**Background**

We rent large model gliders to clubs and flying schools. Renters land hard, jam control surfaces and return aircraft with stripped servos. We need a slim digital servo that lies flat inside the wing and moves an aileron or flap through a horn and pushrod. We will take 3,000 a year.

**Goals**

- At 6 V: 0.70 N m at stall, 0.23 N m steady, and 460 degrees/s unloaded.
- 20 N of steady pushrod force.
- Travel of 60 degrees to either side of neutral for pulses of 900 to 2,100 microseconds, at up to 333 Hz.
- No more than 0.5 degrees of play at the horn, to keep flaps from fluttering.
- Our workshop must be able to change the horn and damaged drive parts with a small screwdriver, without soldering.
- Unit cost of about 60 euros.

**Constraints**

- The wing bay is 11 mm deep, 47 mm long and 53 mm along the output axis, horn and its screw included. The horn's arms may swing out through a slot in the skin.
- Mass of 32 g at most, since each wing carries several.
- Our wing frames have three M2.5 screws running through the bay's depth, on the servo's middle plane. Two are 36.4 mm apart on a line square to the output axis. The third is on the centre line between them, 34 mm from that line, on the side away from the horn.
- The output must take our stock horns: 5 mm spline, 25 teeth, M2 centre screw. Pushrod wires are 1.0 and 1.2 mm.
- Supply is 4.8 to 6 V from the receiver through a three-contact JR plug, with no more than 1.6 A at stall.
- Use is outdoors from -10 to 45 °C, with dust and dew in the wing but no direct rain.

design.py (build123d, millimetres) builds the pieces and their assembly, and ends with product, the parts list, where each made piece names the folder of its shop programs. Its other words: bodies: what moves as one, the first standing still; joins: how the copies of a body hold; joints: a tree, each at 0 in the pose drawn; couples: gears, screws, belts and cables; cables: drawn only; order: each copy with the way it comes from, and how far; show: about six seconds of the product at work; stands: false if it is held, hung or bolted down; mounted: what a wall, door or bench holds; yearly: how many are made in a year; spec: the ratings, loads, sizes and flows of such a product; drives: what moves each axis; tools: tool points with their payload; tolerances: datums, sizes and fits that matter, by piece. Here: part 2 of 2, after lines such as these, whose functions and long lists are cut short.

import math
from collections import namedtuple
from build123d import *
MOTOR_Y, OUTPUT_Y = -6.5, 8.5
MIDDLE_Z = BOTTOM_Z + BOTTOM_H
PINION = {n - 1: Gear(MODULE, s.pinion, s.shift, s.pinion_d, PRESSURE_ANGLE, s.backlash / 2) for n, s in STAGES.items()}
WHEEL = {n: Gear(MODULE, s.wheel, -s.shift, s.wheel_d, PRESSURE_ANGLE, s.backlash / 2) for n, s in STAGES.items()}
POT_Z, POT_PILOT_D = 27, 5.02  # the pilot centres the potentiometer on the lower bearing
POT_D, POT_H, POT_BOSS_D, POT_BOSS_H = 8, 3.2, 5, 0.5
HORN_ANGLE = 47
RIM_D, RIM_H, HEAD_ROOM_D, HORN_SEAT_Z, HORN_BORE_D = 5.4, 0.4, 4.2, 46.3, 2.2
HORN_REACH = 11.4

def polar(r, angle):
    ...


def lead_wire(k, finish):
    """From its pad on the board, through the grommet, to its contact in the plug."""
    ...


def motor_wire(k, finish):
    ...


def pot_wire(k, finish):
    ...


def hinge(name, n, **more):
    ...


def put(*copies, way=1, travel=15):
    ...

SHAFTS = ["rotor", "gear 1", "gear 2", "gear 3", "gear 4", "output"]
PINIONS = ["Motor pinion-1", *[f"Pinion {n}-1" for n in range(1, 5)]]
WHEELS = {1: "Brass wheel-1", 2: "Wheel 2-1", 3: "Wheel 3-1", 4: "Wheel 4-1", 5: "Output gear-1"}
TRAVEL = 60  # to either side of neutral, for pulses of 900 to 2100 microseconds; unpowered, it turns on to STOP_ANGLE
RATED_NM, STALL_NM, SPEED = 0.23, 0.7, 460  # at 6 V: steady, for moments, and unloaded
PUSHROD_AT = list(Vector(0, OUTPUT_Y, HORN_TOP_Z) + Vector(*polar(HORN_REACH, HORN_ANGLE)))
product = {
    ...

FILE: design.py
    "joins": [
        ["Motor pinion-1", "Motor rotor-1", "press"],  # still tight with the largest bore and the thinnest shaft
        *[[WHEELS[n], PINIONS[n], "press"] for n in range(1, 5)],
        ["Horn-1", "Output gear-1", "press"],
        ["Upper outer ring-1", "Top case-1", "press"],  # both inner rings slip on their journals, so top case and gears lift off by hand
        ["Lower outer ring-1", "Middle case-1", "press"],
        ["Gear pin A-1", "Middle case-1", "press"],  # flush with the deck's underside, where the motor backs it
        ["Gear pin B-1", "Middle case-1", "press"],  # to its height, by a hollow punch that lands on the step
        ["Motor can-1", "Middle case-1", "glue"],  # retaining compound
        ["Pot post-1", "Output gear-1", "clamp"],  # the prongs press with 2 N: no play in turning, and they slide with the output's end float
        ["Control board-1", "Middle case-1", "glue"],  # neutral silicone in the tab's slot, and over the wires at their pads
        ["Insulating film-1", "Bottom case-1", "glue"],
        ["Insulating film-2", "Bottom case-1", "glue"],
        ["Label-1", "Top case-1", "glue"],
    ],
    "joints": [hinge("output", 5, range=[-TRAVEL, TRAVEL]), *[hinge(SHAFTS[n], n) for n in (4, 3, 2, 1, 0)]],
    "couples": [{"follows": SHAFTS[n], "drive": SHAFTS[n + 1], "ratio": -WHEEL[n + 1].teeth / PINION[n].teeth, "between": [PINIONS[n], WHEELS[n + 1]]} for n in (4, 3, 2, 1, 0)],
    "drives": [{"joint": "output", "by": ["Motor can-1", "Motor rotor-1"], "rated": RATED_NM, "peak": STALL_NM, "speed": SPEED, "brake": False}],
    "tools": [{"on": "Horn-1", "at": PUSHROD_AT, "payload_kg": 2}],  # a steady 20 N along the pushrod, not a hanging weight
    # Servo rail: 4.8 to 6 V from the receiver, 6 mA at rest and 1.51 A at stall; brown and red wire (26 AWG) to J1.
    # Logic rail: 3.3 V, 10 mA, from the regulator U2; it feeds the controller U1 and the potentiometer.
    # Pulse: orange wire to J1, through R1 to U1.
    # Motor: MOSFET H-bridge Q1 to Q4 (4 A), by two wires (30 AWG) from J2 to its tags.
    # A shunt in the bridge's return shows U1 the motor's current, which it limits to 1.5 A.
    # Potentiometer: three wires from RV1's pads; the wiper goes to U1's converter.
    # There is no brake, fan, fuse or stop button: the receiver's switch cuts the drive.
    # Data (TP1) and clock (TP2) share pins with the two low gates only; R6 and R7 keep both high sides off while U1 is blank or being loaded.
    # U1's program (position loop, dead time, current limit, cut-out at stall) is loaded at TP1 to TP3 and is no part of this design
    "cables": [
        lead_wire(0, "#5a3428 plastic"), lead_wire(1, "#c0283a plastic"), lead_wire(2, "#e8a040 plastic"),
        motor_wire(0, "blue plastic"), motor_wire(1, "red plastic"),
        pot_wire(0, "black plastic"), pot_wire(1, "yellow plastic"), pot_wire(2, "red plastic"),
    ],
    "order": [
        put("Middle case-1"),
        put("Lower outer ring-1", "Lower inner ring-1"),
        put("Gear pin A-1", "Gear pin B-1"),
        put("Pot body-1", "Pot post-1", way=-1),
        put("Pot screw-1", "Pot screw-2", way=-1),
        {"group": "motor", "steps": [put("Motor can-1", "Motor cap-1", "Motor rotor-1"), put("Motor pinion-1", travel=4)]},
        put("@motor", way=-1),
        # The lead comes with its plug and is threaded through the grommet; all eight wires are soldered while the board stands free.
        # The board is held square until the silicone has set, and then finds the floor's groove by its lead-in.
        put("Control board-1", way=-1, travel=6),
        put("Grommet-1", way=-1, travel=6),
        put("Plug housing-1", "Plug contact-1", "Plug contact-2", "Plug contact-3"),
        {"group": "bottom", "steps": [put("Bottom case-1"), put("Insulating film-1", "Insulating film-2")]},
        put("@bottom", way=-1, travel=18),
        # Each gear is greased as it goes on its pin.
        *[step for n in range(1, 5) for step in ({"group": SHAFTS[n], "steps": [put(PINIONS[n]), put(WHEELS[n], way=-1, travel=4)]}, put("@" + SHAFTS[n]))],
        put("Output gear-1"),
        {"group": "top", "steps": [put("Top case-1"), put("Upper outer ring-1", "Upper inner ring-1", way=-1)]},
        put("@top", travel=18),
        put(*[f"Case screw-{k}" for k in range(1, 5)], travel=26),
        put("Label-1", travel=8),
        put("Horn-1", travel=6),
        put("Horn screw-1", travel=8),
    ],
    "show": [
        {"move": {"output": TRAVEL}, "seconds": 1},
        {"move": {"output": -TRAVEL}, "seconds": 1.5},
        {"move": {"output": 0}, "seconds": 1},
        {"move": {"output": 20}, "seconds": 0.6},
        {"move": {"output": -20}, "seconds": 0.9},
        {"move": {"output": 0}, "seconds": 1},
    ],
    "tolerances": {"Middle case": {"features": [{"at": [0, OUTPUT_Y, POT_Z + POT_BOSS_H - MIDDLE_Z], "d": POT_PILOT_D, "size": "H7", "position": 0.02}]}},
    "stands": False,
    "mounted": ["Top case-1", "Bottom case-1"],  # by the three lugs; their screws belong to the aircraft
    "spec": {
        "grams": 29,
        "volts": 6,
        "watts": 9.1,
        "loads": [
            {"joint": "output", "newton_metres": STALL_NM},
            {"on": "Horn-1", "newtons": round(1000 * STALL_NM / HORN_REACH), "way": [*polar(1, HORN_ANGLE + 90), 0], "at": PUSHROD_AT},  # the pushrod at stall
            {"on": "Horn screw-1", "newtons": 50, "way": [0, 0, -1], "at": [0, OUTPUT_Y, HORN_SEAT_Z]},  # a screwdriver's push
        ],
    },
}
